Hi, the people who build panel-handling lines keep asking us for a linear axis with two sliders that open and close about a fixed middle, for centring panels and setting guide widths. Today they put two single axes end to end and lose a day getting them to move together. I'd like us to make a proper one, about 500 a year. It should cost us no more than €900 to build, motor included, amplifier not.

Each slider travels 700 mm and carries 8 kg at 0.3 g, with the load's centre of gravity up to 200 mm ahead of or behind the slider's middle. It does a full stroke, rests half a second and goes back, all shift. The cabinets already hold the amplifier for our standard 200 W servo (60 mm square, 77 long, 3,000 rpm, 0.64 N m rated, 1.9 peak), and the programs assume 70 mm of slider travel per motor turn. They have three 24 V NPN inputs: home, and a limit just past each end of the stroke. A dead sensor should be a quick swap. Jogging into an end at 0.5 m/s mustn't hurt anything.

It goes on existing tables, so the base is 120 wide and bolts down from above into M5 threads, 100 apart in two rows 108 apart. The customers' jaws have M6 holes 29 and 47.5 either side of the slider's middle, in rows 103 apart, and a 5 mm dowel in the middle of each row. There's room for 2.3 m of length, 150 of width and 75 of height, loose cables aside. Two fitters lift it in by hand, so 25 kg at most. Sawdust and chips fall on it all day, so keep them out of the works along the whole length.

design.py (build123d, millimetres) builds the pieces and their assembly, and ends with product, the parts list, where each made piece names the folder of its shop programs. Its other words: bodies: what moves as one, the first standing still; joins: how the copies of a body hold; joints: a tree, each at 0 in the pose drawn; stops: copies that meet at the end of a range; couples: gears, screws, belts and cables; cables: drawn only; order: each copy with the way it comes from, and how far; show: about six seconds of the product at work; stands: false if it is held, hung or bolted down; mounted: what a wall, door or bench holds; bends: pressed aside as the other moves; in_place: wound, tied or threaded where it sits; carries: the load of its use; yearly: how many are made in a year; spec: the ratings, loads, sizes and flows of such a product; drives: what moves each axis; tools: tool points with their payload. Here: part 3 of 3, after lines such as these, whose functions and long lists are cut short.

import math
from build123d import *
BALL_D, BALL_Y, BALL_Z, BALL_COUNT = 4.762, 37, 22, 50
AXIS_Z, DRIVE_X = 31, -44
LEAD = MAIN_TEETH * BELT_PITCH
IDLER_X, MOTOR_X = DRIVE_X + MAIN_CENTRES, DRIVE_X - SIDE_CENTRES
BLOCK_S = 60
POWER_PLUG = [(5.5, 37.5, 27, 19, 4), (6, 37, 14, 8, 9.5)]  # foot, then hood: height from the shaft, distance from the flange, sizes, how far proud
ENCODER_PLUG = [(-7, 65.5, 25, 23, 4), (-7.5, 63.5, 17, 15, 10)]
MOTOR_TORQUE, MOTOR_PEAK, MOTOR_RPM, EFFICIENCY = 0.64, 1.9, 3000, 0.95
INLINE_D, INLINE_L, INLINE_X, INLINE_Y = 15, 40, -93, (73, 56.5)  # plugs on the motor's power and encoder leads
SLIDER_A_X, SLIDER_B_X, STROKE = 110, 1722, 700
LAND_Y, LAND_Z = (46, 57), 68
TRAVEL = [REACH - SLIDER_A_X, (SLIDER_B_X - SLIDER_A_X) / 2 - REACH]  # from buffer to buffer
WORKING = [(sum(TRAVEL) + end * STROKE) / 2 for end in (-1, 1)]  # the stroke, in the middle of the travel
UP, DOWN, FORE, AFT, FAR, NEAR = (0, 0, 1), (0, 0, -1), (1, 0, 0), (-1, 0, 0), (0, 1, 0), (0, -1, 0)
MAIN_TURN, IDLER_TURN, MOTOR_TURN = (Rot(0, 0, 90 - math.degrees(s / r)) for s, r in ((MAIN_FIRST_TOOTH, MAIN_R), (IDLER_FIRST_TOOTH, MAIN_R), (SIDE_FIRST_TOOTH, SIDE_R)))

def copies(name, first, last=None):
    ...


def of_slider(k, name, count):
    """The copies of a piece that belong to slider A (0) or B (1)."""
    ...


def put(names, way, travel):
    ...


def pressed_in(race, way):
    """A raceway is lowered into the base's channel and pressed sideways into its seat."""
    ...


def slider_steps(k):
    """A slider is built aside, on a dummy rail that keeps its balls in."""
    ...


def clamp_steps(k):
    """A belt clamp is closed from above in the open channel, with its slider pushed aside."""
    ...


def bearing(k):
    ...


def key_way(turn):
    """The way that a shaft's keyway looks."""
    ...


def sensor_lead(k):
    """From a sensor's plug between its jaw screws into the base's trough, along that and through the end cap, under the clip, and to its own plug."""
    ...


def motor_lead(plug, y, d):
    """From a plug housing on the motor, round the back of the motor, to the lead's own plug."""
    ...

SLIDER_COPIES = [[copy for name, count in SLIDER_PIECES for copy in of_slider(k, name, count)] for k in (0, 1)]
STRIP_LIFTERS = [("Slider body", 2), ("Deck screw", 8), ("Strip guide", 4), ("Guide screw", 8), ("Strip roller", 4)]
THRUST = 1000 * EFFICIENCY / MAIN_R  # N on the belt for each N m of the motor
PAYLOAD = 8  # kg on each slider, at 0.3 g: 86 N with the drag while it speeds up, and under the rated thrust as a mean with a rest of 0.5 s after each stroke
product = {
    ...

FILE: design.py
    "bodies": {
        "frame": ["Base-1"],
        "slider A": SLIDER_COPIES[0] + ["Upper clamp-1", "Upper pad-1", "Flag-1", *copies("Upper clamp screw", 1, 4), *copies("Flag screw", 1, 2)],
        "slider B": SLIDER_COPIES[1] + ["Lower clamp-1", "Lower pad-1", *copies("Lower clamp screw", 1, 4)],
        "rotor": ["Servo shaft-1", "Motor key-1", "Motor pulley-1", "Pulley screw-1"],
        "drive shaft": ["Drive shaft-1", "Main pulley-1", "Driven pulley-1", "Pulley screw-2", *copies("Shaft key", 1, 2), *copies("Bearing inner ring", 1, 2)],
        "idler": ["Idler shaft-1", "Main pulley-2", "Shaft key-3", *copies("Bearing inner ring", 3, 4)],
    },
    "joins": [
        *[[race, "Base-1", "crimp"] for race in copies("Base raceway", 1, 2)],
        *[[magnet, "Base-1", "glue"] for magnet in copies("Magnet strip", 1, 2)],
        *[[race, f"Slider body-{k + 1}", "crimp"] for k in (0, 1) for race in of_slider(k, "Slider raceway", 2)],
        *[[f"Wiper-{k}", f"Wiper plate-{k}", "glue"] for k in range(1, 9)],
        *[[f"Mouth brush-{k}", f"Slider cover-{(k + 1) // 2}", "glue"] for k in range(1, 5)],
        *[[f"Bearing inner ring-{k}", "Drive shaft-1" if k < 3 else "Idler shaft-1", "press"] for k in range(1, 5)],
        ["Main pulley-1", "Drive shaft-1", "press"],
        ["Main pulley-2", "Idler shaft-1", "press"],
        *[[f"Buffer-{k}", f"Buffer post-{k}", "press"] for k in range(1, 9)],
    ],
    "joints": [
        {"name": "slider A", "type": "slide", "on": "frame", "moves": "slider A", "at": [SLIDER_A_X, 0, BALL_Z], "axis": FORE, "range": TRAVEL},
        {"name": "slider B", "type": "slide", "on": "frame", "moves": "slider B", "at": [SLIDER_B_X, 0, BALL_Z], "axis": AFT, "range": TRAVEL},
        {"name": "drive shaft", "type": "hinge", "on": "frame", "moves": "drive shaft", "at": [DRIVE_X, 0, AXIS_Z], "axis": FAR},
        {"name": "rotor", "type": "hinge", "on": "frame", "moves": "rotor", "at": [MOTOR_X, -BLOCK_S / 2, AXIS_Z], "axis": FAR},
        {"name": "idler", "type": "hinge", "on": "frame", "moves": "idler", "at": [IDLER_X, 0, AXIS_Z], "axis": FAR},
    ],
    "stops": [
        {"joint": "slider A", "at": TRAVEL[0], "between": ["Buffer-1", "Drive end plate-1"]},
        {"joint": "slider B", "at": TRAVEL[0], "between": ["Buffer-7", "End stop-1"]},
        {"joint": "slider A", "at": TRAVEL[1], "between": ["Buffer-3", "Buffer-5"]},
    ],
    "couples": [
        {"follows": "drive shaft", "drive": "slider A", "ratio": 360 / LEAD, "between": ["Main pulley-1", "Upper clamp-1"], "belt": "Main belt-1"},
        {"follows": "slider B", "drive": "drive shaft", "ratio": LEAD / 360, "between": ["Lower clamp-1", "Main pulley-1"], "belt": "Main belt-1"},
        {"follows": "idler", "drive": "drive shaft", "ratio": 1, "between": ["Main pulley-2", "Main pulley-1"], "belt": "Main belt-1"},
        {"follows": "rotor", "drive": "drive shaft", "between": ["Motor pulley-1", "Driven pulley-1"], "belt": "Side belt-1"},
    ],
    "bends": [["Dust strip-1", copy] for name, count in STRIP_LIFTERS + [("Mouth brush", 4)] for copy in copies(name, 1, count)],
    "drives": [{"joint": "slider A", "by": ["Servo motor-1", "Servo shaft-1"], "rated": round(MOTOR_TORQUE * THRUST), "peak": round(MOTOR_PEAK * THRUST),
                "speed": LEAD * MOTOR_RPM / 60, "brake": False}],
    "tools": [{"on": f"Slider body-{k + 1}", "at": [x, 0, LAND_Z], "payload_kg": PAYLOAD} for k, x in enumerate((SLIDER_A_X, SLIDER_B_X))],
    # Amplifier, 24 V supply and stop circuit stand in the user's cabinet; its two-channel stop takes the torque off the amplifier. The axis has no brake and no board.
    #   200 V three-phase from the amplifier, 1.3 A rated and 4.6 A peak, with earth: Motor lead plug-1, power lead 4 x 0.75 mm2, the motor's power housing.
    #   5 V 0.2 A and serial data from the amplifier: Motor lead plug-2, screened lead, the encoder's housing.
    #   24 V 35 mA, 0 V and one NPN input for each of Sensor-1 (open limit), -2 (home) and -3 (closed limit): Sensor lead plug-1 to -3, each with its lead 3 x 0.14 mm2.
    #   The sensors conduct while their beam is free, so a broken lead reads as a limit. The flag covers a limit from its trip to the metal stop.
    #   The lead of Sensor-3 lies uppermost in the trough.
    #   Protective earth: to the motor in its power lead; to the base by the user's ring lug under Earth screw-1, whose thread in the base is bare.
    # The gap between the sliders is a crush point; the machine that takes the axis guards it.
    "cables": [motor_lead(POWER_PLUG, INLINE_Y[0], 6), motor_lead(ENCODER_PLUG, INLINE_Y[1], 5), *[sensor_lead(k) for k in range(3)]],
    # Set screws, posts, buffers and the screws that ride on a slider, except its cover's, go in with thread locker.
    "order": [
        {"put": ["Base-1"]},
        *[pressed_in(race, way) for race, way in zip(copies("Base raceway", 1, 2), (FAR, NEAR))],
        put(copies("Magnet strip", 1, 2), UP, 20),
        put(copies("Dowel", 1, 2), AFT, 20),
        put(copies("Dowel", 3, 4), FORE, 20),
        {"group": "slider A", "steps": slider_steps(0)},
        put("@slider A", AFT, 250),
        {"group": "slider B", "steps": slider_steps(1)},
        put("@slider B", FORE, 280),
        {"group": "drive end", "steps": [
            {"put": ["Pulley block-1"]}, put(copies("Dowel", 5, 6), FORE, 20), put(copies("Dowel", 7, 8), NEAR, 20),
            put("Drive end plate-1", FORE, 30), put(copies("Block screw", 1, 4), FORE, 40)]},
        put("@drive end", AFT, 40),
        put(copies("End screw", 1, 4), AFT, 30),
        {"group": "drive spindle", "steps": [
            {"put": ["Drive shaft-1"]}, put(bearing(2), NEAR, 50), put(copies("Shaft key", 1, 2), key_way(MAIN_TURN), 15),
            put("Main pulley-1", FAR, 50), put(bearing(1), FAR, 20)]},
        put("@drive spindle", NEAR, 90),
        put("Motor plate-1", NEAR, 50),
        put(copies("Plate screw", 1, 4), NEAR, 30),
        {"group": "idler spindle", "steps": [
            {"put": ["Idler shaft-1"]}, put("Shaft key-3", key_way(IDLER_TURN), 15), put("Main pulley-2", FAR, 50), put(bearing(3), FAR, 20), put(bearing(4), NEAR, 20)]},
        {"group": "idler unit", "steps": [{"put": ["Idler fork-1"]}, put("@idler spindle", NEAR, 60), put("Circlip-1", NEAR, 15)]},
        put("@idler unit", FORE, 80),
        {"put": ["Main belt-1"], "in_place": "threaded"},
        *clamp_steps(0),
        *clamp_steps(1),
        *[{"group": f"stop bolt {k}", "steps": [{"put": [f"End stop-{k}"]}, put(f"End stop nut-{k}", FORE, 20)]} for k in (1, 2)],
        {"group": "far end", "steps": [{"put": ["End cap-1"]}, put("@stop bolt 1", AFT, 20), put("@stop bolt 2", AFT, 20)]},
        put("@far end", FORE, 50),
        put(copies("End screw", 5, 8), FORE, 30),
        put("Earth washer-1", FORE, 20),
        put("Earth screw-1", FORE, 30),
        put("Tension screw-1", FORE, 40),
        put(copies("Lock washer", 1, 2), UP, 50),
        put(copies("Lock screw", 1, 2), UP, 60),
        put(["Servo motor-1", "Servo shaft-1"], FAR, 50),
        put(copies("Motor nut", 1, 4), NEAR, 20),
        put(copies("Motor screw", 1, 4), FAR, 90),
        put("Motor key-1", key_way(MOTOR_TURN), 10),
        put("Driven pulley-1", NEAR, 30),
        put("Side belt-1", NEAR, 30),
        put("Motor pulley-1", NEAR, 30),
        put("Pulley screw-1", key_way(MOTOR_TURN), 30),
        put("Pulley screw-2", key_way(MAIN_TURN), 30),
        put("Belt cover-1", NEAR, 45),
        put(copies("Belt cover screw", 1, 2), FAR, 100),
        put(copies("Motor lead plug", 1, 2), UP, 80),
        put("Dust strip-1", UP, 30),
        put(copies("Strip clamp", 1, 2), UP, 20),
        put(copies("Strip screw", 1, 4), UP, 20),
        put(copies("Strip roller", 1, 4), UP, 20),
        put(copies("Roller axle", 1, 4), FAR, 110),
        *[step for k in (0, 1) for step in (
            {"group": f"cover {k + 1}", "steps": [{"put": of_slider(k, "Slider cover", 1)}, put(of_slider(k, "Mouth brush", 2), DOWN, 20)]},
            put(f"@cover {k + 1}", UP, 30))],
        put(copies("Slider cover screw", 1, 8), UP, 20),
        *[step for k in (1, 2, 3) for step in (
            {"group": f"sensor {k}", "steps": [
                {"put": [f"Sensor plate-{k}"]}, put([f"Sensor-{k}", f"Sensor plug-{k}"], UP, 20), put(of_slider(k - 1, "Sensor screw", 2), UP, 25),
                put(f"Sensor jaw-{k}", DOWN, 20), put(of_slider(k - 1, "Jaw screw", 2), UP, 20)]},
            put(f"@sensor {k}", NEAR, 30))],
        put(copies("Sensor lead plug", 1, 3), UP, 80),
        *[put(name, FORE, 30) for name in ("Lead clip-1", "Lead clip washer-1", "Lead clip screw-1")],
        put("Flag-1", UP, 30),
        put(copies("Flag screw", 1, 2), NEAR, 25),
    ],
    "show": [
        {"move": {"slider A": WORKING[1]}, "seconds": 1.6},
        {"move": {"slider A": STROKE / 2}, "seconds": 1.1},
        {"move": {"slider A": STROKE - 100}, "seconds": 1.1},
        {"move": {"slider A": WORKING[0]}, "seconds": 1.8},
    ],
    "carries": [{"on": [f"Slider body-{k}"], "newtons": PAYLOAD * 10} for k in (1, 2)],
    "stands": False,
    "mounted": ["Base-1"],  # the user bolts it down through both ledges
    "spec": {"size": [2068, None, LAND_Z], "grams": 19000, "volts": 200, "watts": 200},
}
